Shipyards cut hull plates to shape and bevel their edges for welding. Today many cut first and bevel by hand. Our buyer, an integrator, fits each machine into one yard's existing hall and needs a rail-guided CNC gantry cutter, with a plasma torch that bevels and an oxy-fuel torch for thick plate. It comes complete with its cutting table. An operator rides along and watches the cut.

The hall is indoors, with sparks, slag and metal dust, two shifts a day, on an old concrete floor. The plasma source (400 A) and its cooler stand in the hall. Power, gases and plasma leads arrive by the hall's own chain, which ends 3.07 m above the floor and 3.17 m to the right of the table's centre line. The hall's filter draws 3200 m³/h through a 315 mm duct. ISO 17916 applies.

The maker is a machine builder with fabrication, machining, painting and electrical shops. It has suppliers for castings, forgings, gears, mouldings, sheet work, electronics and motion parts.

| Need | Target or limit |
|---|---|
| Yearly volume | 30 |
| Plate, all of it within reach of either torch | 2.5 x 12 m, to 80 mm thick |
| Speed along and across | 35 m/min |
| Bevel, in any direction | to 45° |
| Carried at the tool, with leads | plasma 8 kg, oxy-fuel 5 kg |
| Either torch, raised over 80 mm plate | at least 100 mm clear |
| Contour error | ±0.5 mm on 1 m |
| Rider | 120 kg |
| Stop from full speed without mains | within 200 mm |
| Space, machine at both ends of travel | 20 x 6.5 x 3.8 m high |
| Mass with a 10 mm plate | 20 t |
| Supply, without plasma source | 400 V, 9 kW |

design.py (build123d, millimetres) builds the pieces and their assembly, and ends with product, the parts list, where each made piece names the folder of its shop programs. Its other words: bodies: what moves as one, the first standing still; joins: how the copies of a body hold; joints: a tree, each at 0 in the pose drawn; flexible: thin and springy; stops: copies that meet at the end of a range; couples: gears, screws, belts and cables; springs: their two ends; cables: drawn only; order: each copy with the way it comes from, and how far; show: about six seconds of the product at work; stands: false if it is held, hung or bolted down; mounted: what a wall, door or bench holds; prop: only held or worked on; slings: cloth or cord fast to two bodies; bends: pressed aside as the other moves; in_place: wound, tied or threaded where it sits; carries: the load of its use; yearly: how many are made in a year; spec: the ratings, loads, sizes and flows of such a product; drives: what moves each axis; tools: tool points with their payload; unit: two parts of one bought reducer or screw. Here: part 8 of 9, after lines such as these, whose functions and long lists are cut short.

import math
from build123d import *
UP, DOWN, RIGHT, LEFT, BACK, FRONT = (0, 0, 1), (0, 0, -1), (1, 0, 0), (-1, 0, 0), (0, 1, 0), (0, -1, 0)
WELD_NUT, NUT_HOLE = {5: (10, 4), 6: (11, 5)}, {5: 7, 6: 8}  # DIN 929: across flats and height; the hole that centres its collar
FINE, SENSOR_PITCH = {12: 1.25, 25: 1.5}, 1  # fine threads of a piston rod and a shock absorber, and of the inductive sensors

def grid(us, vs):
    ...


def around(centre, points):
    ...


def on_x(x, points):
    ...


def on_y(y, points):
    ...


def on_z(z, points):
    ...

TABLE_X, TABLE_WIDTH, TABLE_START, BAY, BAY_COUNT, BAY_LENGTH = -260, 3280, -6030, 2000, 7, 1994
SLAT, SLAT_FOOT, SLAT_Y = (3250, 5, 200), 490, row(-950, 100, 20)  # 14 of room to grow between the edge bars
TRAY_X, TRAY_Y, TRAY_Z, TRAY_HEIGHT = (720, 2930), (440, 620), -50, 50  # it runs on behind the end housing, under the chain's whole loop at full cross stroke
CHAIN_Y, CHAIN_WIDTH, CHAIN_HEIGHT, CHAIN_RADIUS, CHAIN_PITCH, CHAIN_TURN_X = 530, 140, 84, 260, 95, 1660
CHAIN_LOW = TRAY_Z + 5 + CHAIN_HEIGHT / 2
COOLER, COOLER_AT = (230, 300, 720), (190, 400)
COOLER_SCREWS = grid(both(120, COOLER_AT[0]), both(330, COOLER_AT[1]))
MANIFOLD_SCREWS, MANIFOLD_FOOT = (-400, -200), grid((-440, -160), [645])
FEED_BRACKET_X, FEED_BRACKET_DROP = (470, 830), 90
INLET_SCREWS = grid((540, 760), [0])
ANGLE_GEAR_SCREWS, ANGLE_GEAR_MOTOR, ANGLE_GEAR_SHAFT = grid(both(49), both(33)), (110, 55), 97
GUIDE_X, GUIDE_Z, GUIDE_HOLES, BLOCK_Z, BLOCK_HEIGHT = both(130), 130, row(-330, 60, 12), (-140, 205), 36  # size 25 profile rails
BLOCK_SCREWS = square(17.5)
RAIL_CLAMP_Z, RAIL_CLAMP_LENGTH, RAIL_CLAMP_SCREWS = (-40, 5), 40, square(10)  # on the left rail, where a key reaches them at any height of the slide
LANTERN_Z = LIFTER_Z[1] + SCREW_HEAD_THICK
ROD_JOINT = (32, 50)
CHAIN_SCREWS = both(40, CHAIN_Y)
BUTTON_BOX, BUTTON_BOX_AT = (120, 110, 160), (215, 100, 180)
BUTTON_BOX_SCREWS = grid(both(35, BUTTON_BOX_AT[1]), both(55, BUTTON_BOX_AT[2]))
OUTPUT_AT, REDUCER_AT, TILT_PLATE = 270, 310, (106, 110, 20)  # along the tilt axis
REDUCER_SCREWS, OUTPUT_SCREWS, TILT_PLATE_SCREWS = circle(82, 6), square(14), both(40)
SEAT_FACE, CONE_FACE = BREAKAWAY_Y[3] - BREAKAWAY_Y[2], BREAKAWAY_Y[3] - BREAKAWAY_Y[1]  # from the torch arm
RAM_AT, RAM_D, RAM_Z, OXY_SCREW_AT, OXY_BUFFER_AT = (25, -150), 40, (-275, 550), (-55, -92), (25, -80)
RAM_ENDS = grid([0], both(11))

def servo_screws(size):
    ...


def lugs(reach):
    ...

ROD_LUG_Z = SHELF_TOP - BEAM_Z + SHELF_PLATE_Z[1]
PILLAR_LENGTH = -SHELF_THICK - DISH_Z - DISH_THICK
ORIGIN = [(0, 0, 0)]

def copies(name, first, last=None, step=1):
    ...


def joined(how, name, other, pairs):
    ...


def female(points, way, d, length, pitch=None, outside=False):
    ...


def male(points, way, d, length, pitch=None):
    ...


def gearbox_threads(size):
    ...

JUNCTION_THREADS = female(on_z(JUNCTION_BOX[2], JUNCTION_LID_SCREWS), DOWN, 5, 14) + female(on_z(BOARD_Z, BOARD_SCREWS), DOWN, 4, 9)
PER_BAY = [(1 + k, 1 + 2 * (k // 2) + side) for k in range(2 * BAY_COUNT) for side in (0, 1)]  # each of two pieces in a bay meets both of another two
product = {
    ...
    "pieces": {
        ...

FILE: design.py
        "Spline shaft": {"bought": "ball spline 40 with two flanged nuts", "finish": "chrome", "material": "steel", "threads": female(on_z(RAM_Z[0], RAM_ENDS), UP, 8, 20) + female(on_z(RAM_Z[1], RAM_ENDS), DOWN, 8, 20)},
        "Oxy lantern": {"folder": "oxy_lantern", "material": "aluminium 6061-T6", "finish": "aluminium"},
        "Small servo": {"bought": "AC servo motor 60 flange, 400 V 400 W, 1.27 Nm, 3000 rpm, brake, absolute encoder", "finish": "#25272b paint", "material": "aluminium", "grams": 1400},
        "Small rotor": {"bought": "AC servo motor 60 flange, 400 V 400 W, 1.27 Nm, 3000 rpm, brake, absolute encoder", "finish": "steel", "material": "steel", "grams": 300},
        "Oxy cover": {"folder": "oxy_cover", "material": "steel DC01", "finish": "#2b2d33 paint"},
        "Link bar": {"folder": "link_bar", "material": "mild steel S235", "finish": "zinc steel"},
        "Stop block": {"folder": "stop_block", "material": "mild steel S235", "finish": "#1e1f23 paint"},
        "Stop plate": {"folder": "stop_plate", "material": "mild steel S235", "finish": "#1e1f23 paint"},
        "Stop pin": {"folder": "stop_pin", "material": "free-cutting steel 11SMnPb30", "finish": "blackened steel"},
        "End housing": {"folder": "end_housing", "material": "steel DC01", "finish": "#24387f paint"},
        "End lid": {"folder": "end_lid", "material": "steel DC01", "finish": "#24387f paint"},
        "Nose cover": {"folder": "nose_cover", "material": "steel DC01", "finish": "#4a62a8 paint"},
        "Tail cover": {"folder": "tail_cover", "material": "steel DC01", "finish": "#24387f paint"},
        "Drive cover": {"folder": "drive_cover", "material": "steel DC01", "finish": "#24387f paint"},
        "Drive lid": {"folder": "drive_lid", "material": "steel DC01", "finish": "#24387f paint"},
        "Lid grommet": {"bought": "grommet for a 30 hole", "finish": "black rubber", "material": "rubber NBR"},
        "Truck duct": {"folder": "truck_duct", "material": "mild steel S235", "finish": "#1e1f23 paint"},
        "Limit switch": {"bought": "inductive travel limit switch 24 V, two channels", "finish": "#2b2b2b plastic", "material": "PBT", "grams": 450},
        "Stop button": {"bought": "emergency stop box, two channels, 24 V", "finish": "#d8b21c plastic", "material": "PC", "grams": 250},
        "Blower": {"bought": "radial blower 400 V 550 W", "finish": "#1e1f23 paint", "material": "aluminium", "grams": 14000},
        "Air pipe": {"folder": "air_pipe", "material": "mild steel S235", "finish": "#6f6a68 paint"},
        "Air nozzle": {"folder": "air_nozzle", "material": "mild steel S235", "finish": "#6f6a68 paint"},
        "Pipe cap": {"folder": "pipe_cap", "material": "mild steel S235", "finish": "#6f6a68 paint"},
        "Pipe block": {"folder": "pipe_block", "material": "mild steel S235", "finish": "#6f6a68 paint"},
        "Spatter apron": {"folder": "spatter_apron", "material": "steel DC01", "finish": "#1e1f23 paint"},
        "Suction hood": {"folder": "suction_hood", "material": "steel DC01", "finish": "#1e1f23 paint"},
        "Suction floor": {"folder": "suction_floor", "material": "steel DC01", "finish": "#1e1f23 paint"},
        "Suction shoe": {"bought": "weld-on suction shoe 600 x 120 for a slotted extraction channel", "finish": "#1e1f23 paint", "material": "steel"},
        "Outrigger": {"folder": "outrigger", "material": "mild steel S235", "finish": "#1e1f23 paint"},
        "Upright": {"folder": "upright", "material": "mild steel S235", "finish": "#1e1f23 paint"},
        "Small plug": {"bought": "ribbed plug for square tube 40 x 3", "finish": "black plastic", "material": "LDPE"},
        "Large plug": {"bought": "ribbed plug for square tube 80 x 8", "finish": "black plastic", "material": "LDPE"},
        "Cross gearbox": {"bought": "right-angle planetary gearbox 80, 10:1, with extended output bearing", "finish": "#25272b paint", "material": "steel", "grams": 3400, "threads": female(on_y(ANGLE_GEAR_MOTOR[0], around((0, ANGLE_GEAR_MOTOR[1]), servo_screws(80))), FRONT, 6, 12)},
        "Cross output": {"bought": "right-angle planetary gearbox 80, 10:1, with extended output bearing", "finish": "steel", "material": "steel", "grams": 550},
        "Cross input": {"bought": "right-angle planetary gearbox 80, 10:1, with extended output bearing", "finish": "steel", "material": "steel", "grams": 220},
        "Cross pinion": {"bought": "rack and pinion set, module 2, rack 24 x 24 in lengths of 320 teeth, pinion 20 teeth", "finish": "steel", "material": "steel", "threads": female([(16, 0, 27)], LEFT, 5, 6)},
        "Middle servo": {"bought": "AC servo motor 80 flange, 400 V 750 W, 2.4 Nm, 3000 rpm, brake, absolute encoder", "finish": "#25272b paint", "material": "aluminium", "grams": 2700},
        "Middle rotor": {"bought": "AC servo motor 80 flange, 400 V 750 W, 2.4 Nm, 3000 rpm, brake, absolute encoder", "finish": "steel", "material": "steel", "grams": 600},
        "Rocker": {"folder": "rocker", "material": "structural steel S355", "finish": "blackened steel"},
        "Switch bar": {"folder": "switch_bar", "material": "mild steel S235", "finish": "zinc steel"},
        "Cross switch": {"bought": "inductive limit switch M12 x 1 with lock nut, 24 V, 4 mm", "finish": "steel", "material": "stainless steel", "grams": 45, "threads": male(ORIGIN, DOWN, 12, 65, SENSOR_PITCH)},
        "Lifter body": {"folder": "lifter_body", "material": "aluminium 6061-T6", "finish": "#202126 paint"},
        "Profile rail": {"bought": "profile rail guide size 25, 700 long", "finish": "steel", "material": "steel"},
        "Guide block": {"bought": "profile rail guide size 25, 700 long", "finish": "steel", "material": "steel", "threads": female(on_y(-BLOCK_HEIGHT, BLOCK_SCREWS), BACK, 6, 9)},
        "Rail clamp": {"bought": "manual clamp for a size 25 profile rail, 1200 N, with socket screw at its side", "finish": "blackened steel", "material": "steel", "threads": female(on_y(-BLOCK_HEIGHT, RAIL_CLAMP_SCREWS), BACK, 6, 9)},
        "Screw foot": {"folder": "screw_foot", "material": "aluminium 6061-T6", "finish": "#202126 paint"},
        "Foot bearing outer": {"bought": "sealed ball bearing 6003-2RS", "finish": "steel", "material": "steel"},
        "Foot bearing inner": {"bought": "sealed ball bearing 6003-2RS", "finish": "steel", "material": "steel"},
        "Nut bracket": {"folder": "nut_bracket", "material": "aluminium 6061-T6", "finish": "#202126 paint"},
        "Lift screw": {"bought": "ball screw 25 x 5 with flanged nut, ends machined", "finish": "steel", "material": "steel", "threads": male([(0, 0, LANTERN_Z + 10)], DOWN, 20, 10, 1)},
        "Lift nut": {"bought": "ball screw 25 x 5 with flanged nut, ends machined", "finish": "steel", "material": "steel"},
        "Screw head": {"folder": "screw_head", "material": "aluminium 6061-T6", "finish": "#202126 paint"},
        "Thrust bearing outer": {"bought": "angular-contact ball bearing 7204-2RS", "finish": "steel", "material": "steel"},
        "Thrust bearing inner": {"bought": "angular-contact ball bearing 7204-2RS", "finish": "steel", "material": "steel"},
        "Lift locknut": {"bought": "slotted locknut M20 x 1", "finish": "blackened steel", "material": "steel", "threads": female(ORIGIN, UP, 20, 8, 1)},
        "Lift coupling": {"bought": "bellows coupling 40, keyed hubs 14 and 19", "finish": "aluminium", "material": "aluminium"},
        "Lift lantern": {"folder": "lift_lantern", "material": "aluminium 6061-T6", "finish": "aluminium"},
        "Lift switch": {"bought": "inductive limit switch 24 V, 4 mm on all metals", "finish": "#d8b21c plastic", "material": "PBT", "grams": 40},
        "Slide plate": {"folder": "slide_plate", "material": "aluminium 6061-T6", "finish": "#202126 paint"},
        "Column": {"folder": "column", "material": "steel DC01", "finish": "#1e1f23 paint"},
        "Weld nut M6": {"bought": "weld nut DIN 929 M6", "finish": "steel", "material": "steel", "threads": female(ORIGIN, UP, 6, WELD_NUT[6][1])},
        "Weld nut M5": {"bought": "weld nut DIN 929 M5", "finish": "steel", "material": "steel", "threads": female(ORIGIN, UP, 5, WELD_NUT[5][1])},
        "Column cap": {"folder": "column_cap", "material": "steel DC01", "finish": "#1e1f23 paint"},
        "Driver pad": {"folder": "driver_pad", "material": "mild steel S235", "finish": "#1e1f23 paint"},
        "Chain driver": {"folder": "chain_driver", "material": "mild steel S235", "finish": "#1e1f23 paint"},
        "Chain ear": {"folder": "chain_ear", "material": "mild steel S235", "finish": "#1e1f23 paint"},
        "Box plate": {"folder": "box_plate", "material": "mild steel S235", "finish": "#1e1f23 paint"},
        "Driver plug": {"bought": "ribbed plug for square tube 60 x 8", "finish": "black plastic", "material": "LDPE"},
        "Column grommet": {"bought": "grommet for a 70 hole", "finish": "black rubber", "material": "rubber NBR"},
        "Column hatch": {"folder": "column_hatch", "material": "steel DC01", "finish": "#1e1f23 paint"},
        "Metering console": {"bought": "plasma gas metering console 120 V", "finish": "#1e1f23 paint", "material": "steel", "grams": 6400},

        "Regulator": {"bought": "pressure regulator G1/4 with gauge 63", "finish": "chrome", "material": "brass", "grams": 900},
        "Lead clamp": {"bought": "hose guide ring 54 on a foot", "finish": "aluminium", "material": "aluminium"},
        "Box post": {"folder": "box_post", "material": "mild steel S235", "finish": "#1e1f23 paint"},
        "Black box": {"bought": "die-cast enclosure 250 x 160 x 120 with eight glands", "finish": "#2d2f35 paint", "material": "aluminium", "threads": JUNCTION_THREADS},
        "Grey box": {"bought": "die-cast enclosure 250 x 160 x 120 with eight glands", "finish": "#c9cbc6 paint", "material": "aluminium", "threads": JUNCTION_THREADS},
        "Sensor board": {"folder": "sensor_board", "material": "FR4", "finish": "green plastic"},
        "Black lid": {"bought": "lid for the die-cast enclosure 250 x 160", "finish": "#2d2f35 paint", "material": "aluminium"},
        "Grey lid": {"bought": "lid for the die-cast enclosure 250 x 160", "finish": "#c9cbc6 paint", "material": "aluminium"},
        "Shelf": {"folder": "shelf", "material": "mild steel S235", "finish": "#2a2c33 paint"},
        "Guard rim": {"folder": "guard_rim", "material": "mild steel S235", "finish": "#2a2c33 paint"},
        "Shelf back": {"folder": "shelf_back", "material": "mild steel S235", "finish": "#2a2c33 paint"},
        "Shelf gusset": {"folder": "shelf_gusset", "material": "mild steel S235", "finish": "#2a2c33 paint"},
        "Shelf wing": {"folder": "shelf_wing", "material": "mild steel S235", "finish": "#2a2c33 paint"},
        "Rod lug": {"folder": "rod_lug", "material": "mild steel S235", "finish": "#2a2c33 paint"},
        "Button plate": {"folder": "button_plate", "material": "mild steel S235", "finish": "#2a2c33 paint"},
        "Balance cylinder": {"bought": "air cylinder 40 x 300, rod end M12 x 1.25", "finish": "aluminium", "material": "aluminium"},
        "Cylinder rod": {"bought": "air cylinder 40 x 300, rod end M12 x 1.25", "finish": "chrome", "material": "steel", "threads": male([(0, 0, ROD_LUG_Z + ROD_JOINT[1])], DOWN, 12, 20, FINE[12])},
        "Rod joint": {"bought": "floating joint M12 x 1.25 for a piston rod, with lock nuts", "finish": "zinc steel", "material": "steel", "grams": 210, "threads": male(ORIGIN, DOWN, 12, 12, FINE[12]) + female([(0, 0, ROD_JOINT[1])], DOWN, 12, 23, FINE[12])},
        "Lift bellows": {"bought": "spark-proof folded way cover 372 x 55, 235 to 500 long, with end frames", "finish": "black rubber", "material": "rubber CR", "grams": 900, "flexible": True},
        "Lift chain": {"bought": "drag chain 48 x 25, radius 60, with its end brackets", "finish": "#17181a plastic", "material": "PA6", "grams": 600},
        "Button box": {"bought": "control station 24 V with emergency stop and jog lever", "finish": "#a9a8a0 plastic", "material": "PC", "grams": 900, "threads": female(on_x(0, around((-BUTTON_BOX_AT[1], -BUTTON_BOX_AT[2]), BUTTON_BOX_SCREWS)), RIGHT, 5, 12)},
        "Balancer post": {"folder": "balancer_post", "material": "aluminium 6063-T6", "finish": "#cfc8b8 paint"},
        "Head plate": {"folder": "head_plate", "material": "aluminium 6061-T6", "finish": "#202126 paint"},
        "Slew inner": {"bought": "crossed-roller bearing RU148X, sealed", "finish": "steel", "material": "steel"},
        "Slew outer": {"bought": "crossed-roller bearing RU148X, sealed", "finish": "steel", "material": "steel"},
        "Rotator gearbox": {"bought": "planetary gearbox 60, 10:1, with extended output bearing", "finish": "aluminium", "material": "steel", "grams": 900, "threads": gearbox_threads(60)},
        "Rotator output": {"bought": "planetary gearbox 60, 10:1, with extended output bearing", "finish": "steel", "material": "steel", "grams": 350},
        "Rotator input": {"bought": "planetary gearbox 60, 10:1, with extended output bearing", "finish": "steel", "material": "steel", "grams": 120},
        "Rotator pinion": {"folder": "rotator_pinion", "material": "case-hardening steel 16MnCr5", "finish": "steel"},
        "Spindle": {"folder": "spindle", "material": "alloy steel 42CrMo4", "finish": "blackened steel"},
        "Ring gear": {"folder": "ring_gear", "material": "alloy steel 42CrMo4", "finish": "steel"},
        "Lead flange": {"folder": "lead_flange", "material": "mild steel S235", "finish": "#1e1f23 paint"},
        "Lead guide": {"folder": "lead_guide", "material": "mild steel S235", "finish": "#1e1f23 paint"},
        "Lead collar": {"folder": "lead_collar", "material": "copper", "finish": "copper"},
        "Guide bush": {"bought": "ribbed end bush for tube 100 x 4", "finish": "black plastic", "material": "LDPE"},
        "Pillar": {"bought": "hexagon spacer M6 x 50, male and female", "finish": "zinc steel", "material": "steel", "threads": male(ORIGIN, DOWN, 6, 8) + female([(0, 0, PILLAR_LENGTH)], DOWN, 6, 14)},
        "Spatter dish": {"folder": "spatter_dish", "material": "aluminium 5052-H32", "finish": "#202126 paint"},
        "Balancer arm": {"folder": "balancer_arm", "material": "aluminium 6063-T6", "finish": "#cfc8b8 paint"},
        "Corner bracket": {"bought": "die-cast corner bracket 90 x 90 for a 40 profile", "finish": "black paint", "material": "aluminium"},
        "Balancer": {"bought": "spring balancer 3 to 5 kg with rope and hose ring", "finish": "#e0a92a plastic", "material": "PA6", "grams": 1100, "threads": female(ORIGIN, DOWN, 10, 23)},
        "Tilt plate": {"folder": "tilt_plate", "material": "aluminium 6061-T6", "finish": "#202126 paint"},
        "Circular spline": {"bought": "strain wave reducer size 20, 100:1, with output bearing", "finish": "steel", "material": "steel"},
        "Flexspline": {"bought": "strain wave reducer size 20, 100:1, with output bearing", "finish": "steel", "material": "steel", "threads": female(on_z(OUTPUT_AT - REDUCER_AT, OUTPUT_SCREWS), UP, 6, 12)},
        "Wave generator": {"bought": "strain wave reducer size 20, 100:1, with output bearing", "finish": "steel", "material": "steel"},
        "Arm cheek": {"folder": "arm_cheek", "material": "aluminium 6061-T6", "finish": "#4b3a30 paint"},
        "Arm plate": {"folder": "arm_plate", "material": "aluminium 6061-T6", "finish": "#202126 paint"},
        "Arm shield": {"folder": "arm_shield", "material": "steel DC01", "finish": "#1e1f23 paint"},
        "Torch arm": {"folder": "torch_arm", "material": "aluminium 6061-T6", "finish": "#202126 paint"},
        "Lead liner": {"bought": "ribbed bell-mouth bush for an 80 bore", "finish": "black plastic", "material": "PA6"},
        "Breakaway seat": {"folder": "breakaway_seat", "material": "stainless steel 303", "finish": "stainless steel"},
        "Pot magnet": {"bought": "neodymium pot magnet 60 x 15, 900 N across 0.1", "finish": "zinc steel", "material": "steel", "grams": 290},
        "Vee pin": {"bought": "hardened kinematic vee 16 on a 10 shank", "finish": "steel", "material": "steel"},
        "Collision sensor": {"bought": "inductive sensor M8 x 1 with lock nut, 24 V, flush, 1.5 mm", "finish": "steel", "material": "stainless steel", "grams": 15, "threads": male(ORIGIN, DOWN, 8, SEAT_FACE, SENSOR_PITCH)},
        "Torch clamp": {"folder": "torch_clamp", "material": "phenolic laminate", "finish": "#6a4630 plastic"},
        "Breakaway cone": {"folder": "breakaway_cone", "material": "steel C45", "finish": "zinc steel"},
        "Ball pin": {"bought": "hardened half ball 10 on a 6 m6 shank", "finish": "steel", "material": "steel"},
        "Plasma torch": {"bought": "plasma machine torch 400 A, 50.8 barrel, with electrode, swirl ring, nozzle and bevel shield", "finish": "brass", "material": "brass", "grams": 2100},
        "Torch cap": {"folder": "torch_cap", "material": "phenolic laminate", "finish": "#6a4630 plastic"},
        "Oxy arm": {"folder": "oxy_arm", "material": "aluminium 6061-T6", "finish": "#8a7458 paint"},
        "Oxy torch": {"bought": "oxy-fuel machine torch, 32 barrel, with flashback arrestors", "finish": "brass", "material": "brass", "grams": 2300},
        "Tool bar": {"folder": "tool_bar", "material": "brass C360", "finish": "brass"},
        "Oxy cap": {"folder": "oxy_cap", "material": "brass C360", "finish": "brass"},
        "Pilot burner": {"bought": "tip-mixing pilot burner 14 with spark igniter and two flashback arrestors", "finish": "copper", "material": "brass", "grams": 220},
        "Height sensor": {"bought": "capacitive height sensor 24 V with ring electrode", "finish": "blackened steel", "material": "steel", "grams": 380},
        "Bellows": {"bought": "round bellows 96 x 40", "finish": "black rubber", "material": "rubber NBR", "grams": 250, "flexible": True},
        "Ram bellows": {"bought": "spark-proof round bellows 76 x 40, 30 to 240 long", "finish": "black rubber", "material": "rubber CR", "grams": 120, "flexible": True},
        "Valve plate": {"folder": "valve_plate", "material": "aluminium 6061-T6", "finish": "#202126 paint"},
        "Valve block": {"bought": "solenoid valve block, five ways, 24 V, shut without current", "finish": "#5a4a36 paint", "material": "brass", "grams": 2400},
        "Hose arm": {"folder": "hose_arm", "material": "aluminium 6061-T6", "finish": "aluminium"},
        "Drag chain": {"bought": "drag chain 120 x 70, radius 260, 37 links, with separators and steel end brackets", "finish": "#17181a plastic", "material": "PA6", "grams": 14400, "threads": female(on_z(CHAIN_LOW - CHAIN_HEIGHT / 2, [(TRAY_X[0] + 70, y - CHAIN_Y) for y in CHAIN_SCREWS]), UP, 8, 10)},
        "Main shell": {"folder": "main_shell", "material": "steel DC01", "finish": "#a3a69c paint"},
        "Mounting boss": {"folder": "mounting_boss", "material": "mild steel S235", "finish": "#a3a69c paint"},
        "Main floor": {"folder": "main_floor", "material": "steel DC01", "finish": "#a3a69c paint"},
        "Main roof": {"folder": "main_roof", "material": "steel DC01", "finish": "#a3a69c paint"},
        "Eye pad": {"folder": "eye_pad", "material": "mild steel S235", "finish": "#a3a69c paint"},
        "Main frame": {"folder": "main_frame", "material": "steel DC01", "finish": "#a3a69c paint"},
        "Eye bolt": {"bought": "eye bolt DIN 580 M10", "finish": "zinc steel", "material": "steel", "threads": male(ORIGIN, DOWN, 10, 17)},
        "Cable entry": {"bought": "split cable entry grommet 210 x 70", "finish": "black rubber", "material": "rubber NBR"},
        "Small shell": {"folder": "small_shell", "material": "steel DC01", "finish": "#a3a69c paint"},
        "Small floor": {"folder": "small_floor", "material": "steel DC01", "finish": "#a3a69c paint"},
        "Small roof": {"folder": "small_roof", "material": "steel DC01", "finish": "#a3a69c paint"},
        "Small frame": {"folder": "small_frame", "material": "steel DC01", "finish": "#a3a69c paint"},
        "Cover boss": {"folder": "cover_boss", "material": "mild steel S235", "finish": "#a3a69c paint"},
        "Stack light": {"bought": "stack light 24 V 5 W, three tiers, on its pole", "finish": "#e2603f plastic", "material": "PC", "grams": 700},
        "Horn": {"bought": "warning horn 24 V 6 W", "finish": "#a82424 plastic", "material": "ABS", "grams": 900},
        "Mounting plate": {"folder": "mounting_plate", "material": "galvanised steel DX51D", "finish": "zinc steel"},
        "Large drive": {"bought": "servo drive 400 V 1.5 kW, 13 A peak, brake output, braking resistor, safe torque off", "finish": "#3a3d42 plastic", "material": "PC", "grams": 2600},
        "Small drive": {"bought": "servo drive 400 V 750 W, 7 A peak, brake output, safe torque off", "finish": "#3a3d42 plastic", "material": "PC", "grams": 1500},
        "Power supply": {"bought": "power supply 400 V to 24 V 20 A", "finish": "#c9cbc6 plastic", "material": "PC", "grams": 1500},
        "Line filter": {"bought": "line filter 400 V 30 A", "finish": "#c9cbc6 plastic", "material": "PC", "grams": 1400},
        "Contactor": {"bought": "contactor 400 V 32 A, 24 V coil", "finish": "#c9cbc6 plastic", "material": "PC", "grams": 550},
        "Main fuses": {"bought": "fuse holder 400 V with three 32 A fuses", "finish": "#c9cbc6 plastic", "material": "PC", "grams": 700},
        "Safety relay": {"bought": "safety relay unit 24 V, five two-channel inputs, instant and 0.5 s delayed outputs", "finish": "#c9cbc6 plastic", "material": "PC", "grams": 900},
        "Fieldbus station": {"bought": "fieldbus I/O station 24 V with an isolated arc-voltage input", "finish": "#c9cbc6 plastic", "material": "PC", "grams": 900},
        "Terminal row": {"bought": "terminal row with circuit breakers and earth bar", "finish": "#c9cbc6 plastic", "material": "PC", "grams": 1800},
        "Isolator": {"bought": "main switch 400 V 40 A for panel mounting", "finish": "#c9cbc6 plastic", "material": "PC", "grams": 300, "threads": female(on_z(0, lugs(24)), UP, 4, 12)},
        "Isolator handle": {"bought": "lockable rotary handle 66", "finish": "#d8b21c plastic", "material": "PC", "grams": 60},
        "Cooler": {"bought": "cabinet cooler 400 V 600 W", "finish": "#c5c6bc paint", "material": "steel", "grams": 27000, "threads": female(on_x(0, around((-COOLER_AT[0], -COOLER_AT[1]), COOLER_SCREWS)), LEFT, 8, 16)},
        "Ignition console": {"bought": "plasma ignition console 120 V", "finish": "#1e1f23 paint", "material": "steel", "grams": 9000},
        "Post lug": {"folder": "post_lug", "material": "mild steel S235", "finish": "#a3a69c paint"},
        "Door post": {"folder": "door_post", "material": "steel DC01", "finish": "#a3a69c paint"},
        "Main seal": {"bought": "self-adhesive EPDM foam strip 20 x 15, 3.1 m", "finish": "black rubber", "material": "foam", "grams": 120},
        "Main door": {"folder": "main_door", "material": "steel DC01", "finish": "#a3a69c paint"},
        "Door hinge": {"bought": "weld-on cabinet hinge 60 with 120 degree stop", "finish": "#a3a69c paint", "material": "steel"},
        "Door knuckle": {"bought": "weld-on cabinet hinge 60 with 120 degree stop", "finish": "#a3a69c paint", "material": "steel"},
        "Lock case": {"bought": "weld-on quarter-turn lock with square key and friction ring", "finish": "zinc steel", "material": "steel"},
        "Lock cam": {"bought": "weld-on quarter-turn lock with square key and friction ring", "finish": "zinc steel", "material": "steel"},
        "Small seal": {"bought": "self-adhesive EPDM foam strip 12 x 12, 2.3 m", "finish": "black rubber", "material": "foam", "grams": 45},
        "Small cover": {"folder": "small_cover", "material": "steel DC01", "finish": "#a3a69c paint"},
        "Gas shelf": {"folder": "gas_shelf", "material": "mild steel S235", "finish": "#a3a69c paint"},
        "Gas console": {"bought": "plasma gas selection console 120 V", "finish": "#232329 paint", "material": "steel", "grams": 14000},
        "Manifold stand": {"folder": "manifold_stand", "material": "mild steel S235", "finish": "#1e1f23 paint"},
        "Valve train": {"bought": "gas valve train G3/8 with dome-loaded regulator, 24 V shut-off valve and flashback arrestor", "finish": "brass", "material": "brass", "grams": 3200, "threads": female(on_y(0, grid(MANIFOLD_SCREWS, [0])), FRONT, 6, 14)},
        "Mast foot": {"folder": "mast_foot", "material": "mild steel S235", "finish": "#24387f paint"},
        "Mast": {"folder": "mast", "material": "mild steel S235", "finish": "#24387f paint"},
        "Mast arm": {"folder": "mast_arm", "material": "mild steel S235", "finish": "#24387f paint"},
        "Arm cap": {"folder": "arm_cap", "material": "mild steel S235", "finish": "#24387f paint"},
        "Mast cap": {"folder": "mast_cap", "material": "mild steel S235", "finish": "#24387f paint"},
        "Mast gusset": {"folder": "mast_gusset", "material": "mild steel S235", "finish": "#24387f paint"},
        "Feed bracket": {"folder": "feed_bracket", "material": "mild steel S235", "finish": "#1b2447 paint"},
        "Mast grommet": {"bought": "grommet for a 50 hole", "finish": "black rubber", "material": "rubber NBR"},
        "Supply inlet": {"bought": "supply inlet 400 V 32 A with sockets for plasma current and coolant, the consoles' 120 V, the source's interface and its arc voltage", "finish": "#1e1f23 paint", "material": "aluminium", "grams": 5200, "threads": female(on_z(4 - FEED_BRACKET_DROP, INLET_SCREWS), UP, 6, 15)},
        "Gas inlet": {"bought": "gas inlet block with five couplings, lockable ball valves and 24 V valves that shut without current", "finish": "brass", "material": "brass", "grams": 4800},
        "Hose clamp": {"bought": "twin hose clamp 26 on a weld plate", "finish": "zinc steel", "material": "steel", "grams": 250},
        "Runner": {"folder": "runner", "material": "structural steel S355", "finish": "#1e1f23 paint"},
        "Runner cap": {"folder": "runner_cap", "material": "mild steel S235", "finish": "#1e1f23 paint"},
        "Platform flange": {"folder": "platform_flange", "material": "structural steel S355", "finish": "#1e1f23 paint"},
        "Platform rib": {"folder": "platform_rib", "material": "mild steel S235", "finish": "#1e1f23 paint"},
        "Platform": {"folder": "platform", "material": "mild steel S235", "finish": "#2c2c2e paint"},
        "Post foot": {"folder": "post_foot", "material": "mild steel S235", "finish": "#24387f paint"},
        "Console post": {"folder": "console_post", "material": "mild steel S235", "finish": "#24387f paint"},
        "Post gusset": {"folder": "post_gusset", "material": "mild steel S235", "finish": "#24387f paint"},
        "Post arm": {"folder": "post_arm", "material": "mild steel S235", "finish": "#24387f paint"},
        "Console housing": {"folder": "console_housing", "material": "steel DC01", "finish": "#24387f paint"},
        "Gas panel": {"folder": "gas_panel", "material": "steel DC01", "finish": "#24387f paint"},
        "Console front": {"folder": "console_front", "material": "steel DC01", "finish": "#24387f paint"},
        "Handle": {"folder": "handle", "material": "stainless steel 304", "finish": "stainless steel"},
        "Post grommet": {"bought": "grommet for a 50 hole in a wall of 4", "finish": "black rubber", "material": "rubber NBR"},
        "Duct plug": {"bought": "ribbed plug for square tube 100 x 4, with a 45 cable opening", "finish": "black plastic", "material": "LDPE"},
        "Console grommet": {"bought": "grommet for a 60 hole", "finish": "black rubber", "material": "rubber NBR"},
        "Post box": {"bought": "service socket box 24 V", "finish": "#3a3d42 plastic", "material": "PC", "grams": 300},
        "Hood": {"folder": "hood", "material": "aluminium 5052-H32", "finish": "#b5b3a3 paint"},
        "Hood side": {"folder": "hood_side", "material": "aluminium 5052-H32", "finish": "#b5b3a3 paint"},
        "Hood grip": {"bought": "bow handle 160, M5", "finish": "stainless steel", "material": "stainless steel", "threads": female(on_z(0, lugs(80)), DOWN, 5, 12)},
        "Hinge flap": {"bought": "torque hinge 15 Nm with end stop", "finish": "stainless steel", "material": "stainless steel"},
        "Hinge leaf": {"bought": "torque hinge 15 Nm with end stop", "finish": "stainless steel", "material": "stainless steel"},
        "Hinge bar": {"folder": "hinge_bar", "material": "mild steel S235", "finish": "zinc steel"},
        "Control panel": {"bought": "CNC operator panel 24 V 60 W with 17 inch touch screen and emergency stop", "finish": "#1d2850 plastic", "material": "aluminium", "grams": 7500},
        "Touch screen": {"bought": "CNC operator panel 24 V 60 W with 17 inch touch screen and emergency stop", "finish": "#dce8f7 plastic", "material": "glass", "grams": 650},
        "Hoop": {"folder": "hoop", "material": "mild steel S235", "finish": "#1e1f23 paint"},
        "Rung": {"folder": "rung", "material": "mild steel S235", "finish": "#1e1f23 paint"},
        "Side rail": {"folder": "side_rail", "material": "mild steel S235", "finish": "#1e1f23 paint"},
        "Hoop sleeve": {"folder": "hoop_sleeve", "material": "mild steel S235", "finish": "#1e1f23 paint"},
        "Hoop foot": {"folder": "hoop_foot", "material": "mild steel S235", "finish": "#1e1f23 paint"},
        "Seat pan": {"folder": "seat_pan", "material": "mild steel S235", "finish": "#1e1f23 paint"},
        "Seat leg": {"folder": "seat_leg", "material": "mild steel S235", "finish": "#1e1f23 paint"},
        "Cushion": {"bought": "seat cushion 310 x 265", "finish": "black rubber", "material": "foam", "grams": 400},
        "Button screw M5x10": {"bought": "ISO7380 M5x10"},
        "Button screw M5x16": {"bought": "ISO7380 M5x16"},
        "Button screw M6x8": {"bought": "ISO7380 M6x8"},
        "Button screw M6x10": {"bought": "ISO7380 M6x10"},
        "Button screw M6x12": {"bought": "ISO7380 M6x12"},
        "Cap screw M4x8": {"bought": "ISO4762 M4x8"},
        "Cap screw M4x10": {"bought": "ISO4762 M4x10"},
        "Cap screw M4x16": {"bought": "ISO4762 M4x16"},
        "Cap screw M5x10": {"bought": "ISO4762 M5x10"},
        "Cap screw M5x12": {"bought": "ISO4762 M5x12"},
        "Cap screw M5x16": {"bought": "ISO4762 M5x16"},
        "Cap screw M5x18": {"bought": "ISO4762 M5x18"},
        "Cap screw M5x20": {"bought": "ISO4762 M5x20"},
        "Cap screw M5x35": {"bought": "ISO4762 M5x35"},
        "Cap screw M5x40": {"bought": "ISO4762 M5x40"},
        "Cap screw M6x10": {"bought": "ISO4762 M6x10"},
        "Cap screw M6x12": {"bought": "ISO4762 M6x12"},
        "Cap screw M6x16": {"bought": "ISO4762 M6x16"},
        "Cap screw M6x20": {"bought": "ISO4762 M6x20"},
        "Cap screw M6x22": {"bought": "ISO4762 M6x22"},
        "Cap screw M6x25": {"bought": "ISO4762 M6x25"},
        "Cap screw M6x30": {"bought": "ISO4762 M6x30"},
        "Cap screw M6x35": {"bought": "ISO4762 M6x35"},
        "Cap screw M6x50": {"bought": "ISO4762 M6x50"},
        "Cap screw M8x16": {"bought": "ISO4762 M8x16"},
        "Cap screw M8x20": {"bought": "ISO4762 M8x20"},
        "Cap screw M8x25": {"bought": "ISO4762 M8x25"},
        "Cap screw M8x30": {"bought": "ISO4762 M8x30"},
        "Cap screw M8x35": {"bought": "ISO4762 M8x35"},
        "Cap screw M8x45": {"bought": "ISO4762 M8x45"},
        "Cap screw M8x50": {"bought": "ISO4762 M8x50"},
        "Cap screw M8x55": {"bought": "ISO4762 M8x55"},
        "Cap screw M8x110": {"bought": "ISO4762 M8x110"},
        "Cap screw M10x30": {"bought": "ISO4762 M10x30"},
        "Cap screw M10x35": {"bought": "ISO4762 M10x35"},
        "Cap screw M10x50": {"bought": "ISO4762 M10x50"},
        "Cap screw M10x55": {"bought": "ISO4762 M10x55"},
        "Cap screw M10x60": {"bought": "ISO4762 M10x60"},
        "Cap screw M10x90": {"bought": "ISO4762 M10x90"},
        "Cap screw M12x30": {"bought": "ISO4762 M12x30"},
        "Cap screw M12x45": {"bought": "ISO4762 M12x45"},
        "Cap screw M12x60": {"bought": "ISO4762 M12x60"},
        "Dowel 5x20": {"bought": "ISO2338 5x20"},
        "Diamond pin": {"bought": "hardened locating pin 5 x 20, diamond head 4.9", "finish": "steel", "material": "steel"},
        "Dowel 6x16": {"bought": "ISO2338 6x16"},
        "Dowel 6x20": {"bought": "ISO2338 6x20"},
        "Dowel 10x35": {"bought": "ISO2338 10x35"},
        "Dowel 16x40": {"bought": "ISO2338 16x40"},
        "Hex bolt M8x12": {"bought": "ISO4017 M8x12"},
        "Hex bolt M8x16": {"bought": "ISO4017 M8x16"},
        "Hex bolt M8x20": {"bought": "ISO4017 M8x20"},
        "Hex bolt M8x25": {"bought": "ISO4017 M8x25"},
        "Hex bolt M8x110": {"bought": "ISO4017 M8x110"},
        "Hex bolt M16x30": {"bought": "ISO4017 M16x30"},
        "Hex bolt M16x40": {"bought": "ISO4017 M16x40"},
        "Hex bolt M16x45": {"bought": "ISO4017 M16x45"},
        "Hex bolt M20x45": {"bought": "ISO4017 M20x45"},
        "Nut M5": {"bought": "ISO4032 M5"},
        "Nut M8": {"bought": "ISO4032 M8"},
        "Nut M16": {"bought": "ISO4032 M16"},
        "Set screw M5x6": {"bought": "ISO4026 M5x6"},
        "Set screw M6x10": {"bought": "ISO4026 M6x10"},
        "Set screw M6x20": {"bought": "ISO4026 M6x20"},
        "Set screw M8x16": {"bought": "ISO4026 M8x16"},
        "Thin nut M16": {"bought": "ISO4035 M16"},
        "Washer M8": {"bought": "ISO7089 M8"},
    },
    "bodies": {
        "ground": [],
        "gantry": [
            *copies("Outer side", 1, 2), *copies("Bulkhead", 1, 4), *copies("End plate", 1, 4), *copies("Inner side", 1, 2), *copies("Roller plate", 1, 4),
            *copies("Drive shelf", 1, 2), *copies("Saddle", 1, 2), *copies("Wheel bearing inner", 1, 8), *copies("Bearing spacer", 1, 4), *copies("Axle spacer", 1, 4),
            *copies("Axle", 1, 4), *copies("Cap screw M8x25", 1, 16), *copies("Cap screw M8x25", 37, 40), *copies("Side roller", 1, 4), *copies("Nut M16", 1, 4),
            *copies("Scraper", 1, 4), *copies("Cap screw M6x16", 1, 14), *copies("Cap screw M6x16", 21, 28), *copies("Truck buffer", 1, 4), *copies("Dowel 16x40", 1, 4),
            *copies("Swing sleeve", 1, 4), *copies("Cap screw M12x45", 1, 4), *copies("Mesh spring", 1, 2), *copies("Spring seat", 1, 2), *copies("Cap screw M8x45", 1, 4),
            "Beam-1", *copies("Diaphragm", 1, 5), *copies("Beam cap", 1, 2), "Upper band-1", "Lower band-1", *copies("Beam foot", 1, 2), *copies("Beam bracket", 1, 7),
            "Cable tray-1", *copies("Earth stud", 1, 3), "Earth stud-6", "Chain tray-1", "Upper bed-1", "Lower bed-1", "Tray divider-1", "Cross stop-1",
            *copies("Cross cam", 1, 2), *copies("Guide strip", 1, 2), *copies("Hex bolt M16x40", 1, 48), *copies("Cross rack", 1, 2), *copies("Cap screw M6x25", 1, 14),
            *copies("Hex bolt M20x45", 1, 16), "Stop block-1", "Stop plate-1", *copies("Cap screw M10x90", 1, 4), *copies("Stop pin", 1, 2), "End housing-1", "End lid-1",
            *copies("Button screw M6x10", 1, 4), *copies("Nose cover", 1, 2), *copies("Button screw M6x12", 1, 32), *copies("Tail cover", 1, 2), *copies("Drive cover", 1, 2),
            *copies("Drive lid", 1, 2), *copies("Lid grommet", 1, 2), "Truck duct-1", "Limit switch-1", *copies("Cap screw M5x16", 1, 2), *copies("Stop button", 1, 2),
            "Blower-1", "Air pipe-1", *copies("Air nozzle", 1, 4), "Pipe cap-1", "Pipe block-1", *copies("Cap screw M8x50", 1, 2), "Spatter apron-1", "Suction hood-1",
            "Suction floor-1", "Suction shoe-1", *copies("Cap screw M8x20", 29, 33), "Outrigger-1", *copies("Upright", 1, 2), *copies("Small plug", 1, 4),
            *copies("Large plug", 1, 7), "Drag chain-1", *copies("Cap screw M8x16", 1, 8), "Main shell-1", *copies("Mounting boss", 1, 6), "Main floor-1", "Main roof-1",
            *copies("Eye pad", 1, 6), "Main frame-1", *copies("Eye bolt", 1, 6), *copies("Cable entry", 1, 3), *copies("Hex bolt M8x12", 1, 18), "Small shell-1", "Small floor-1",
            *copies("Weld nut M6", 9, 10), "Small roof-1", "Small frame-1", *copies("Cover boss", 1, 10), "Stack light-1", "Horn-1", *copies("Cap screw M5x12", 5, 16),
            *copies("Nut M5", 1, 4), *copies("Nut M5", 9, 12), "Mounting plate-1", *copies("Large drive", 1, 2), *copies("Small drive", 1, 5), "Power supply-1", "Line filter-1",
            *copies("Contactor", 1, 2), "Main fuses-1", "Safety relay-1", "Fieldbus station-1", "Terminal row-1", *copies("Cap screw M4x8", 5, 36), "Isolator-1",
            "Isolator handle-1", *copies("Cap screw M4x16", 1, 2), "Cooler-1", "Ignition console-1", *copies("Cap screw M6x12", 5, 6), *copies("Post lug", 1, 2), "Door post-1",
            *copies("Button screw M5x10", 15, 18), *copies("Door hinge", 1, 4), "Small seal-1", "Small cover-1", *copies("Button screw M6x8", 1, 10), "Gas shelf-1",
            *copies("Hex bolt M8x16", 1, 4), "Gas console-1", *copies("Cap screw M6x10", 1, 6), "Manifold stand-1", *copies("Valve train", 1, 3), "Mast foot-1", "Mast-1",
            "Mast arm-1", "Arm cap-1", "Mast cap-1", *copies("Mast gusset", 1, 2), "Feed bracket-1", *copies("Hex bolt M16x45", 81, 84), *copies("Mast grommet", 1, 8),
            "Supply inlet-1", "Gas inlet-1", *copies("Hose clamp", 1, 3), "Runner-1", "Runner cap-1", "Platform flange-1", *copies("Platform rib", 1, 5), "Platform-1",
            "Post foot-1", "Console post-1", *copies("Post gusset", 1, 2), "Post arm-1", "Console housing-1", "Gas panel-1", *copies("Weld nut M5", 9, 20), "Console front-1",
            *copies("Handle", 1, 2), *copies("Hex bolt M8x25", 1, 4), *copies("Post grommet", 1, 2), "Duct plug-1", *copies("Hex bolt M16x30", 49, 54), "Console grommet-1",
            "Post box-1", *copies("Regulator", 2, 5), *copies("Hinge leaf", 1, 2), "Hinge bar-2", *copies("Button screw M5x16", 5, 12), "Control panel-1", "Touch screen-1",
            "Hoop-1", *copies("Rung", 1, 2), *copies("Side rail", 1, 2), *copies("Hoop sleeve", 1, 2), *copies("Hoop foot", 1, 2), "Seat pan-1", "Seat leg-1",
            *copies("Hex bolt M8x20", 1, 4), "Cushion-1",
        ],
        "left front wheel": ["Wheel-1", "Wheel bearing outer-1", "Wheel bearing outer-5"],
        "left rear wheel": ["Wheel-2", "Wheel bearing outer-2", "Wheel bearing outer-6"],
        "right front wheel": ["Wheel-3", "Wheel bearing outer-3", "Wheel bearing outer-7"],
        "right rear wheel": ["Wheel-4", "Wheel bearing outer-4", "Wheel bearing outer-8"],
        "left swing": [
            "Swing plate-1", "Travel gearbox-1", *copies("Cap screw M8x25", 17, 20), *copies("Cap screw M8x25", 25, 28), "Large servo-1", "Washer M8-1", "Cap screw M8x110-1",
        ],
        "right swing": [
            "Swing plate-2", "Travel gearbox-2", *copies("Cap screw M8x25", 21, 24), *copies("Cap screw M8x25", 29, 32), "Large servo-2", "Washer M8-2", "Cap screw M8x110-2",
        ],
        "left pinion": ["Travel output-1", "Travel pinion-1", "Set screw M6x10-1"],
        "right pinion": ["Travel output-2", "Travel pinion-2", "Set screw M6x10-2"],
        "left rotor": ["Travel input-1", "Large rotor-1"],
        "right rotor": ["Travel input-2", "Large rotor-2"],
        "carriage": [
            "Plasma carriage-1", *copies("Vee roller", 1, 8), *copies("Thin nut M16", 1, 8), "Oxy carriage-1", *copies("Absorber holder", 1, 2), *copies("Cap screw M8x55", 1, 8),
            *copies("Shock absorber", 1, 2), "Buffer post-1", "Lower deck-1", *copies("Cap screw M8x30", 1, 4), *copies("Small buffer", 1, 4), *copies("Oxy bearing outer", 1, 3),
            "Upper deck-1", *copies("Spline nut", 1, 2), *copies("Cap screw M6x20", 1, 8), "Oxy lantern-1", *copies("Cap screw M5x40", 1, 4), "Small servo-1",
            *copies("Cap screw M5x18", 1, 4), "Oxy cover-1", *copies("Button screw M5x10", 1, 10), "Link bar-1", *copies("Cap screw M8x25", 33, 36),
            *copies("Swing sleeve", 5, 7), *copies("Cap screw M12x45", 5, 7), "Mesh spring-3", "Spring seat-3", *copies("Cap screw M8x45", 5, 8), "Switch bar-1",
            *copies("Cap screw M8x20", 34, 37), *copies("Cap screw M8x20", 40, 41), *copies("Cross switch", 1, 2), "Lifter body-1", *copies("Profile rail", 1, 2),
            *copies("Cap screw M6x25", 19, 42), "Screw foot-1", *copies("Cap screw M8x50", 3, 4), "Foot bearing outer-1", "Screw head-1", *copies("Thrust bearing outer", 1, 2),
            "Lift lantern-1", *copies("Cap screw M6x50", 1, 4), "Middle servo-2", *copies("Cap screw M6x22", 1, 4), *copies("Cap screw M10x50", 1, 8),
            *copies("Lift switch", 1, 2), *copies("Cap screw M4x10", 1, 4), "Column-1", *copies("Weld nut M6", 1, 8), *copies("Weld nut M5", 1, 8), "Column cap-1",
            "Driver pad-1", "Chain driver-1", "Chain ear-1", "Box plate-1", *copies("Button screw M6x12", 33, 38), "Driver plug-1", "Column grommet-1", "Column hatch-1",
            "Metering console-1", *copies("Cap screw M6x12", 1, 4), "Regulator-1", *copies("Cap screw M5x12", 1, 2), "Lead clamp-1", "Box post-1", "Black box-1", "Grey box-1",
            *copies("Cap screw M5x10", 1, 10), "Sensor board-1", *copies("Cap screw M4x8", 1, 4), "Black lid-1", "Grey lid-1", *copies("Cap screw M5x20", 7, 14),
            "Balance cylinder-1", "Lift bellows-1", *copies("Cap screw M6x16", 15, 18), "Lift chain-1", "Bellows-1", "Ram bellows-1",
        ],
        "oxy screw": [*copies("Oxy bearing inner", 1, 3), "Oxy screw-1", "Oxy locknut-1", "Oxy coupling-1", "Small rotor-1"],
        "ram": [
            "Yoke-1", "Oxy nut-1", *copies("Cap screw M5x20", 1, 6), "Spline shaft-1", *copies("Set screw M8x16", 1, 2), "Oxy arm-1", *copies("Cap screw M8x35", 1, 2),
            "Oxy torch-1", "Tool bar-1", *copies("Oxy cap", 1, 2), *copies("Cap screw M6x30", 5, 10), "Pilot burner-1", "Height sensor-1", *copies("Set screw M6x20", 1, 2),
            "Valve plate-1", *copies("Cap screw M8x20", 38, 39), "Valve block-1", *copies("Cap screw M6x16", 19, 20), "Hose arm-1",
        ],
        "cross pinion": ["Cross output-1", "Cross pinion-1", "Set screw M5x6-1"],
        "cross rotor": ["Cross input-1", "Middle rotor-1"],
        "lift": [
            *copies("Guide block", 1, 4), *copies("Rail clamp", 1, 2), *copies("Cap screw M6x20", 47, 54), "Nut bracket-1", "Lift nut-1", *copies("Cap screw M6x20", 13, 38), "Slide plate-1", *copies("Cap screw M8x25", 41, 44), "Shelf-1",
            "Guard rim-1", "Shelf back-1", *copies("Shelf gusset", 1, 2), *copies("Shelf wing", 1, 2), "Rod lug-1", "Chain ear-2", "Button plate-1",
            *copies("Cap screw M10x30", 1, 6), "Cylinder rod-1", "Rod joint-1", *copies("Cap screw M5x12", 3, 4), *copies("Cap screw M5x10", 11, 12), "Button box-1",
            *copies("Cap screw M5x16", 3, 10), "Balancer post-1", "Cap screw M12x30-1", "Head plate-1", "Slew outer-1", *copies("Cap screw M8x30", 5, 20), "Rotator gearbox-1",
            *copies("Cap screw M5x20", 15, 18), "Small servo-2", "Lead flange-1", "Lead guide-1", *copies("Lead collar", 1, 2), *copies("Set screw M6x10", 3, 4), "Guide bush-1",
            *copies("Pillar", 1, 4), "Spatter dish-1", *copies("Button screw M6x12", 39, 42), "Balancer arm-1", "Corner bracket-1", *copies("Cap screw M8x55", 21, 22),
            *copies("Nut M8", 1, 2), "Cap screw M12x60-1", "Balancer-1", "Cap screw M10x60-1",
        ],
        "lift screw": ["Foot bearing inner-1", "Lift screw-1", *copies("Thrust bearing inner", 1, 2), "Lift locknut-1", "Lift coupling-1", "Middle rotor-2"],
        "rotator": [
            "Slew inner-1", "Spindle-1", "Ring gear-1", *copies("Cap screw M8x55", 9, 20), "Tilt plate-1", "Circular spline-1", *copies("Cap screw M5x35", 1, 6), "Small servo-3",
            *copies("Cap screw M5x20", 19, 22), *copies("Arm cheek", 1, 2), *copies("Dowel 6x20", 1, 8), *copies("Cap screw M6x25", 43, 46), "Arm plate-1",
            *copies("Cap screw M6x20", 39, 44), "Arm shield-1", *copies("Button screw M5x10", 11, 14), *copies("Cap screw M8x30", 21, 24), "Lead liner-1",
        ],
        "rotator pinion": ["Rotator output-1", "Rotator pinion-1", "Set screw M5x6-2"],
        "rotator rotor": ["Rotator input-1", "Small rotor-2"],
        "torch": [
            "Flexspline-1", "Torch arm-1", "Dowel 5x20-1", "Diamond pin-1", *copies("Dowel 6x16", 1, 2), *copies("Cap screw M6x30", 1, 4), "Breakaway seat-1", "Pot magnet-1",
            "Cap screw M8x30-25", *copies("Vee pin", 1, 3), *copies("Collision sensor", 1, 3), "Torch clamp-1", "Breakaway cone-1", *copies("Ball pin", 1, 3),
            *copies("Dowel 6x20", 9, 10), *copies("Cap screw M6x20", 45, 46), "Plasma torch-1", "Torch cap-1", *copies("Cap screw M6x35", 1, 4),
        ],
        "tilt rotor": ["Wave generator-1", "Small rotor-3"],
        "hood": [
            "Hood-1", *copies("Hood side", 1, 2), "Hood grip-1", *copies("Button screw M5x10", 19, 20), *copies("Hinge flap", 1, 2), "Hinge bar-1",
            *copies("Button screw M5x16", 1, 4), *copies("Nut M5", 5, 8),
        ],
        "cross swing": [
            "Cross gearbox-1", "Middle servo-1", *copies("Cap screw M6x20", 9, 12), *copies("Cap screw M6x25", 15, 18), "Rocker-1", "Washer M8-3", "Hex bolt M8x110-1",
        ],
        "left door": ["Main seal-1", "Main door-1", *copies("Door knuckle", 1, 2), "Lock case-1", "Earth stud-4"],
        "right door": ["Main seal-2", "Main door-2", *copies("Door knuckle", 3, 4), "Lock case-2", "Earth stud-5"],
        "left lock": ["Lock cam-1"],
        "right lock": ["Lock cam-2"],
    },
    "joins": [
        *joined("weld", "Pedestal", "Pedestal foot", [(1 + k, 1 + k) for k in range(24)]),
        *joined("weld", "Track girder", "Pedestal", [(1 + k // 3, 1 + k) for k in range(24)]),
        *joined("weld", "Track deck", "Track girder", [(1 + k, 1 + k) for k in range(8)]),
        *joined("weld", "Track deck", "Pedestal", [(1 + k // 3, 1 + k) for k in range(24)]),
        *joined("weld", "Limit cam", "Track deck", [(1, 1), (2, 4)]),
        *joined("weld", "Table wall", "Sleeper", PER_BAY),
        *joined("weld", "Partition", "Table wall", [(1, 2), (2, 2), (3, 4), (4, 4), (5, 6), (6, 6), (7, 8), (8, 8), (9, 10), (10, 10), (11, 12), (12, 12), (13, 14), (14, 14)]),
        *joined("weld", "Partition", "Partition", [(1 + k, 15 + k) for k in range(14)]),
        *joined("weld", "Partition", "Table wall", [(15, 1), (16, 1), (17, 3), (18, 3), (19, 5), (20, 5), (21, 7), (22, 7), (23, 9), (24, 9), (25, 11), (26, 11), (27, 13), (28, 13)]),
        *joined("weld", "Work stud", "Table wall", [(1, 2), (2, 4), (3, 6), (4, 8), (5, 10), (6, 12), (7, 14)]),
        *joined("rests", "Slag bin", "Sleeper", [
            (1, 1), (2, 2), (3, 1), (4, 2), (5, 3), (6, 4), (7, 3), (8, 4), (9, 5), (10, 6), (11, 5), (12, 6), (13, 7), (14, 8), (15, 7), (16, 8), (17, 9), (18, 10), (19, 9),
            (20, 10), (21, 11), (22, 12), (23, 11), (24, 12), (25, 13), (26, 14), (27, 13), (28, 14),
        ]),
        *joined("rests", "Side comb", "Partition", [
            (1, 15), (1, 16), (2, 1), (2, 2), (3, 17), (3, 18), (4, 3), (4, 4), (5, 19), (5, 20), (6, 5), (6, 6), (7, 21), (7, 22), (8, 7), (8, 8), (9, 23), (9, 24), (10, 9),
            (10, 10), (11, 25), (11, 26), (12, 11), (12, 12), (13, 27), (13, 28), (14, 13), (14, 14),
        ]),
        *joined("weld", "Edge lug", "Side comb", [(1 + k, 1 + k // 2) for k in range(28)]),
        *joined("rests", "Inner comb", "Partition", [
            (1, 15), (1, 16), (2, 1), (2, 2), (3, 17), (3, 18), (4, 3), (4, 4), (5, 19), (5, 20), (6, 5), (6, 6), (7, 21), (7, 22), (8, 7), (8, 8), (9, 23), (9, 24), (10, 9),
            (10, 10), (11, 25), (11, 26), (12, 11), (12, 12), (13, 27), (13, 28), (14, 13), (14, 14),
        ]),
        *joined("rests", "Slat", "Inner comb", [(1 + k, 1 + 2 * (k // len(SLAT_Y)) + side) for k in range(BAY_COUNT * len(SLAT_Y)) for side in (0, 1)]),
        *joined("rests", "Ship plate", "Slat", [(1, 17), (1, 45), (1, 73), (1, 101)]),
        *joined("weld", "Bulkhead", "Outer side", [(1, 1), (2, 1), (3, 2), (4, 2)]),
        *joined("weld", "Bulkhead", "Inner side", [(1, 1), (2, 1), (3, 2), (4, 2)]),
        *joined("weld", "End plate", "Outer side", [(1, 1), (2, 1), (3, 2), (4, 2)]),
        *joined("weld", "End plate", "Inner side", [(1, 1), (2, 1), (3, 2), (4, 2)]),
        *joined("weld", "Roller plate", "Outer side", [(1, 1), (2, 1), (3, 2), (4, 2)]),
        *joined("weld", "Roller plate", "Inner side", [(1, 1), (2, 1), (3, 2), (4, 2)]),
        *joined("weld", "Drive shelf", "Outer side", [(1, 1), (2, 2)]),
        *joined("weld", "Drive shelf", "Inner side", [(1, 1), (2, 2)]),
        *joined("weld", "Saddle", "Outer side", [(1, 1), (2, 2)]),
        *joined("weld", "Saddle", "Inner side", [(1, 1), (2, 2)]),
        *joined("press", "Wheel bearing outer", "Wheel", [(1, 1), (2, 2), (3, 3), (4, 4)]),
        *joined("press", "Wheel bearing outer", "Wheel", [(5, 1), (6, 2), (7, 3), (8, 4)]),
        *joined("press", "Dowel 16x40", "Saddle", [(1, 1), (2, 1), (3, 2), (4, 2)]),
        *joined("weld", "Diaphragm", "Beam", [(1, 1), (2, 1), (3, 1), (4, 1), (5, 1)]),
        *joined("weld", "Beam cap", "Beam", [(1, 1), (2, 1)]),
        ["Upper band-1", "Beam-1", "weld"],
        ["Lower band-1", "Beam-1", "weld"],
        *joined("weld", "Beam foot", "Beam", [(1, 1), (2, 1)]),
        *joined("weld", "Beam bracket", "Beam", [(1 + k, 1 + k // 7) for k in range(7)]),
        *joined("weld", "Cable tray", "Beam bracket", [(1 + k // 7, 1 + k) for k in range(7)]),
        ["Earth stud-1", "Cable tray-1", "weld"],
        ["Chain tray-1", "Beam-1", "weld"],
        ["Oxy bearing outer-1", "Lower deck-1", "press"],
        ["Oxy bearing inner-1", "Oxy screw-1", "press"],
        ["Oxy bearing inner-2", "Oxy screw-1", "press"],
        ["Oxy bearing inner-3", "Oxy screw-1", "press"],
        ["End lid-1", "End housing-1", "weld"],
        *joined("weld", "Drive lid", "Drive cover", [(1, 1), (2, 2)]),
        *joined("snap", "Lid grommet", "Drive lid", [(1, 1), (2, 2)]),
        *joined("weld", "Air nozzle", "Air pipe", [(1, 1), (2, 1), (3, 1), (4, 1)]),
        ["Pipe cap-1", "Air pipe-1", "weld"],
        ["Pipe block-1", "Air pipe-1", "weld"],
        *joined("weld", "Upright", "Outrigger", [(1, 1), (2, 1)]),
        *joined("press", "Small plug", "Upright", [(1, 1), (2, 2)]),
        ["Small plug-3", "Outrigger-1", "press"],
        ["Small plug-4", "Outrigger-1", "press"],
        *joined("press", "Large plug", "Beam bracket", [(1 + k, 1 + k) for k in range(7)]),
        ["Foot bearing outer-1", "Screw foot-1", "press"],
        ["Foot bearing inner-1", "Lift screw-1", "press"],
        ["Thrust bearing inner-1", "Lift screw-1", "press"],
        ["Thrust bearing inner-2", "Lift screw-1", "press"],
        *joined("weld", "Weld nut M6", "Column", [(1, 1), (2, 1)]),
        *joined("weld", "Weld nut M5", "Column", [(1, 1), (2, 1), (3, 1), (4, 1)]),
        ["Column cap-1", "Column-1", "weld"],
        *joined("weld", "Weld nut M6", "Column cap", [(3, 1), (4, 1), (5, 1), (6, 1)]),
        *joined("weld", "Weld nut M6", "Column cap", [(7, 1), (8, 1)]),
        *joined("weld", "Weld nut M5", "Column cap", [(5, 1), (6, 1)]),
        ["Driver pad-1", "Column-1", "weld"],
        ["Chain driver-1", "Driver pad-1", "weld"],
        ["Chain ear-1", "Column-1", "weld"],
        ["Box plate-1", "Column-1", "weld"],
        ["Driver plug-1", "Chain driver-1", "press"],
        ["Column grommet-1", "Column-1", "snap"],
        ["Guard rim-1", "Shelf-1", "weld"],
        ["Shelf back-1", "Shelf-1", "weld"],
        *joined("weld", "Shelf gusset", "Shelf", [(1, 1), (2, 1)]),
        *joined("weld", "Shelf gusset", "Shelf back", [(1, 1), (2, 1)]),
        *joined("weld", "Shelf wing", "Shelf", [(1, 1), (2, 1)]),
        ["Rod lug-1", "Shelf back-1", "weld"],
        ["Chain ear-2", "Shelf-1", "weld"],
        ["Button plate-1", "Shelf-1", "weld"],
        ["Lead guide-1", "Lead flange-1", "weld"],
        ["Guide bush-1", "Lead guide-1", "press"],
        ["Breakaway cone-1", "Pot magnet-1", "magnet"],
        ["Plasma torch-1", "Torch clamp-1", "clamp"],
        ["Plasma torch-1", "Torch cap-1", "clamp"],
        ["Oxy torch-1", "Oxy arm-1", "clamp"],

        *joined("clamp", "Oxy torch", "Oxy cap", [(1, 1), (1, 2)]),
        ["Oxy torch-1", "Tool bar-1", "clamp"],
        ["Bellows-1", "Spline nut-1", "glue"],  # the bellows' two cuffs are held by band clamps, which aren't drawn
        ["Valve plate-1", "Bellows-1", "glue"],  # its upper cuff
        *joined("weld", "Mounting boss", "Main shell", [(1 + k, 1 + k // 6) for k in range(6)]),
        ["Main floor-1", "Main shell-1", "weld"],
        ["Earth stud-2", "Main floor-1", "weld"],
        ["Main roof-1", "Main shell-1", "weld"],
        *joined("weld", "Eye pad", "Main roof", [(1, 1), (2, 1)]),
        ["Main frame-1", "Main shell-1", "weld"],
        ["Main frame-1", "Main floor-1", "weld"],
        ["Main frame-1", "Main roof-1", "weld"],
        *joined("snap", "Cable entry", "Main floor", [(1, 1), (2, 1)]),
        ["Small floor-1", "Small shell-1", "weld"],
        ["Earth stud-3", "Small floor-1", "weld"],
        *joined("weld", "Weld nut M6", "Small floor", [(9, 1), (10, 1)]),
        ["Small roof-1", "Small shell-1", "weld"],
        *joined("weld", "Eye pad", "Small roof", [(5, 1), (6, 1)]),
        ["Small frame-1", "Small shell-1", "weld"],
        ["Small frame-1", "Small floor-1", "weld"],
        ["Small frame-1", "Small roof-1", "weld"],
        *joined("weld", "Cover boss", "Small frame", [(1 + k, 1) for k in range(10)]),
        ["Cable entry-3", "Small floor-1", "snap"],
        ["Small seal-1", "Small frame-1", "glue"],
        ["Earth stud-6", "Small cover-1", "weld"],
        ["Mast-1", "Mast foot-1", "weld"],
        ["Mast arm-1", "Mast-1", "weld"],
        ["Arm cap-1", "Mast arm-1", "weld"],
        ["Mast cap-1", "Mast-1", "weld"],
        *joined("weld", "Mast gusset", "Mast", [(1, 1), (2, 1)]),
        *joined("weld", "Mast gusset", "Mast arm", [(1, 1), (2, 1)]),
        ["Feed bracket-1", "Mast arm-1", "weld"],
        *joined("snap", "Mast grommet", "Mast", [(1, 1), (2, 1), (3, 1), (4, 1)]),
        *joined("snap", "Mast grommet", "Mast", [(5, 1), (6, 1), (7, 1), (8, 1)]),
        ["Runner cap-1", "Runner-1", "weld"],
        ["Platform flange-1", "Runner-1", "weld"],
        *joined("weld", "Platform rib", "Runner", [(1, 1), (2, 1), (3, 1), (4, 1), (5, 1)]),
        ["Platform-1", "Runner-1", "weld"],
        *joined("weld", "Platform", "Platform rib", [(1, 1), (1, 2), (1, 3), (1, 4), (1, 5)]),
        ["Console post-1", "Post foot-1", "weld"],
        *joined("weld", "Post gusset", "Post foot", [(1, 1), (2, 1)]),
        *joined("weld", "Post gusset", "Console post", [(1, 1), (2, 1)]),
        ["Post arm-1", "Console post-1", "weld"],
        ["Console housing-1", "Console post-1", "weld"],
        ["Gas panel-1", "Console housing-1", "weld"],
        *joined("weld", "Weld nut M5", "Gas panel", [(9 + k, 1) for k in range(8)]),
        ["Console front-1", "Console housing-1", "weld"],
        *joined("weld", "Weld nut M5", "Console front", [(17, 1), (18, 1), (19, 1), (20, 1)]),
        *joined("weld", "Handle", "Console front", [(1, 1), (2, 1)]),
        ["Post grommet-1", "Console post-1", "snap"],
        ["Duct plug-1", "Post arm-1", "press"],
        ["Post grommet-2", "Console post-1", "snap"],
        ["Console grommet-1", "Console housing-1", "snap"],
        *joined("weld", "Hood side", "Hood", [(1, 1), (2, 1)]),
        ["Touch screen-1", "Control panel-1", "glue"],
        *joined("weld", "Rung", "Hoop", [(1, 1), (2, 1)]),
        *joined("weld", "Side rail", "Hoop", [(1, 1), (2, 1)]),
        *joined("weld", "Hoop sleeve", "Hoop", [(1, 1), (2, 1)]),
        *joined("weld", "Hoop sleeve", "Hoop foot", [(1, 1), (2, 2)]),
        *joined("weld", "Hoop foot", "Hoop", [(1, 1), (2, 1)]),
        ["Seat pan-1", "Rung-1", "weld"],
        ["Seat leg-1", "Seat pan-1", "weld"],
        ["Cushion-1", "Seat pan-1", "glue"],
        *joined("weld", "Stop rib", "Track girder", [(1, 1), (2, 1), (3, 4), (4, 4), (5, 5), (6, 5), (7, 8), (8, 8)]),
        *joined("weld", "Stop rib", "End stop", [(1 + k, 1 + k // 2) for k in range(8)]),
        *joined("press", "Dowel 10x35", "Rail", [(1, 1), (2, 2), (3, 2), (4, 3), (5, 3), (6, 4), (7, 6), (8, 5), (9, 7), (10, 6), (11, 8), (12, 7)]),
        *joined("weld", "Bin eye", "Slag bin", [(1 + k, 1 + k // 4) for k in range(112)]),
        *joined("weld", "Work stud", "Side comb", [(8, 2), (9, 4), (10, 6), (11, 8), (12, 10), (13, 12), (14, 14)]),
        *joined("weld", "Earth stud", "End stop", [(7, 2), (8, 4)]),
        ["Suction hood-1", "Spatter apron-1", "weld"],
        ["Suction floor-1", "Suction hood-1", "weld"],
        ["Suction shoe-1", "Suction floor-1", "weld"],
        ["Upper bed-1", "Upper band-1", "glue"],
        ["Lower bed-1", "Lower band-1", "glue"],
        ["Tray divider-1", "Cable tray-1", "weld"],
        ["Cross stop-1", "Beam-1", "weld"],
        *joined("weld", "Cross cam", "Beam", [(1, 1), (2, 1)]),
        *joined("weld", "Weld nut M5", "Column cap", [(7, 1), (8, 1)]),
        *joined("press", "Dowel 6x20", "Tilt plate", [(1, 1), (2, 1), (3, 1), (4, 1)]),
        *joined("press", "Dowel 6x20", "Arm cheek", [(5, 1), (6, 1), (7, 2), (8, 2)]),
        ["Dowel 5x20-1", "Torch arm-1", "press"],
        ["Diamond pin-1", "Torch arm-1", "press"],
        *joined("press", "Dowel 6x16", "Torch arm", [(1, 1), (2, 1)]),
        *joined("press", "Dowel 6x20", "Torch clamp", [(9, 1), (10, 1)]),
        *joined("press", "Vee pin", "Breakaway seat", [(1, 1), (2, 1), (3, 1)]),
        *joined("press", "Ball pin", "Breakaway cone", [(1, 1), (2, 1), (3, 1)]),
        ["Lead liner-1", "Spindle-1", "press"],
        ["Ram bellows-1", "Spline nut-2", "glue"],
        *joined("weld", "Hose clamp", "Mast", [(1, 1), (2, 1), (3, 1)]),
        *joined("weld", "Post lug", "Main frame", [(1, 1), (2, 1)]),
        *joined("glue", "Main seal", "Main door", [(1, 1), (2, 2)]),
        *joined("weld", "Door hinge", "Main frame", [(1, 1), (2, 1), (3, 1), (4, 1)]),
        *joined("weld", "Door knuckle", "Main door", [(1, 1), (2, 1), (3, 2), (4, 2)]),
        *joined("weld", "Lock case", "Main door", [(1, 1), (2, 2)]),
        *joined("weld", "Earth stud", "Main door", [(4, 1), (5, 2)]),
        *joined("weld", "Eye pad", "Main roof", [(3, 1), (4, 1)]),
    ],
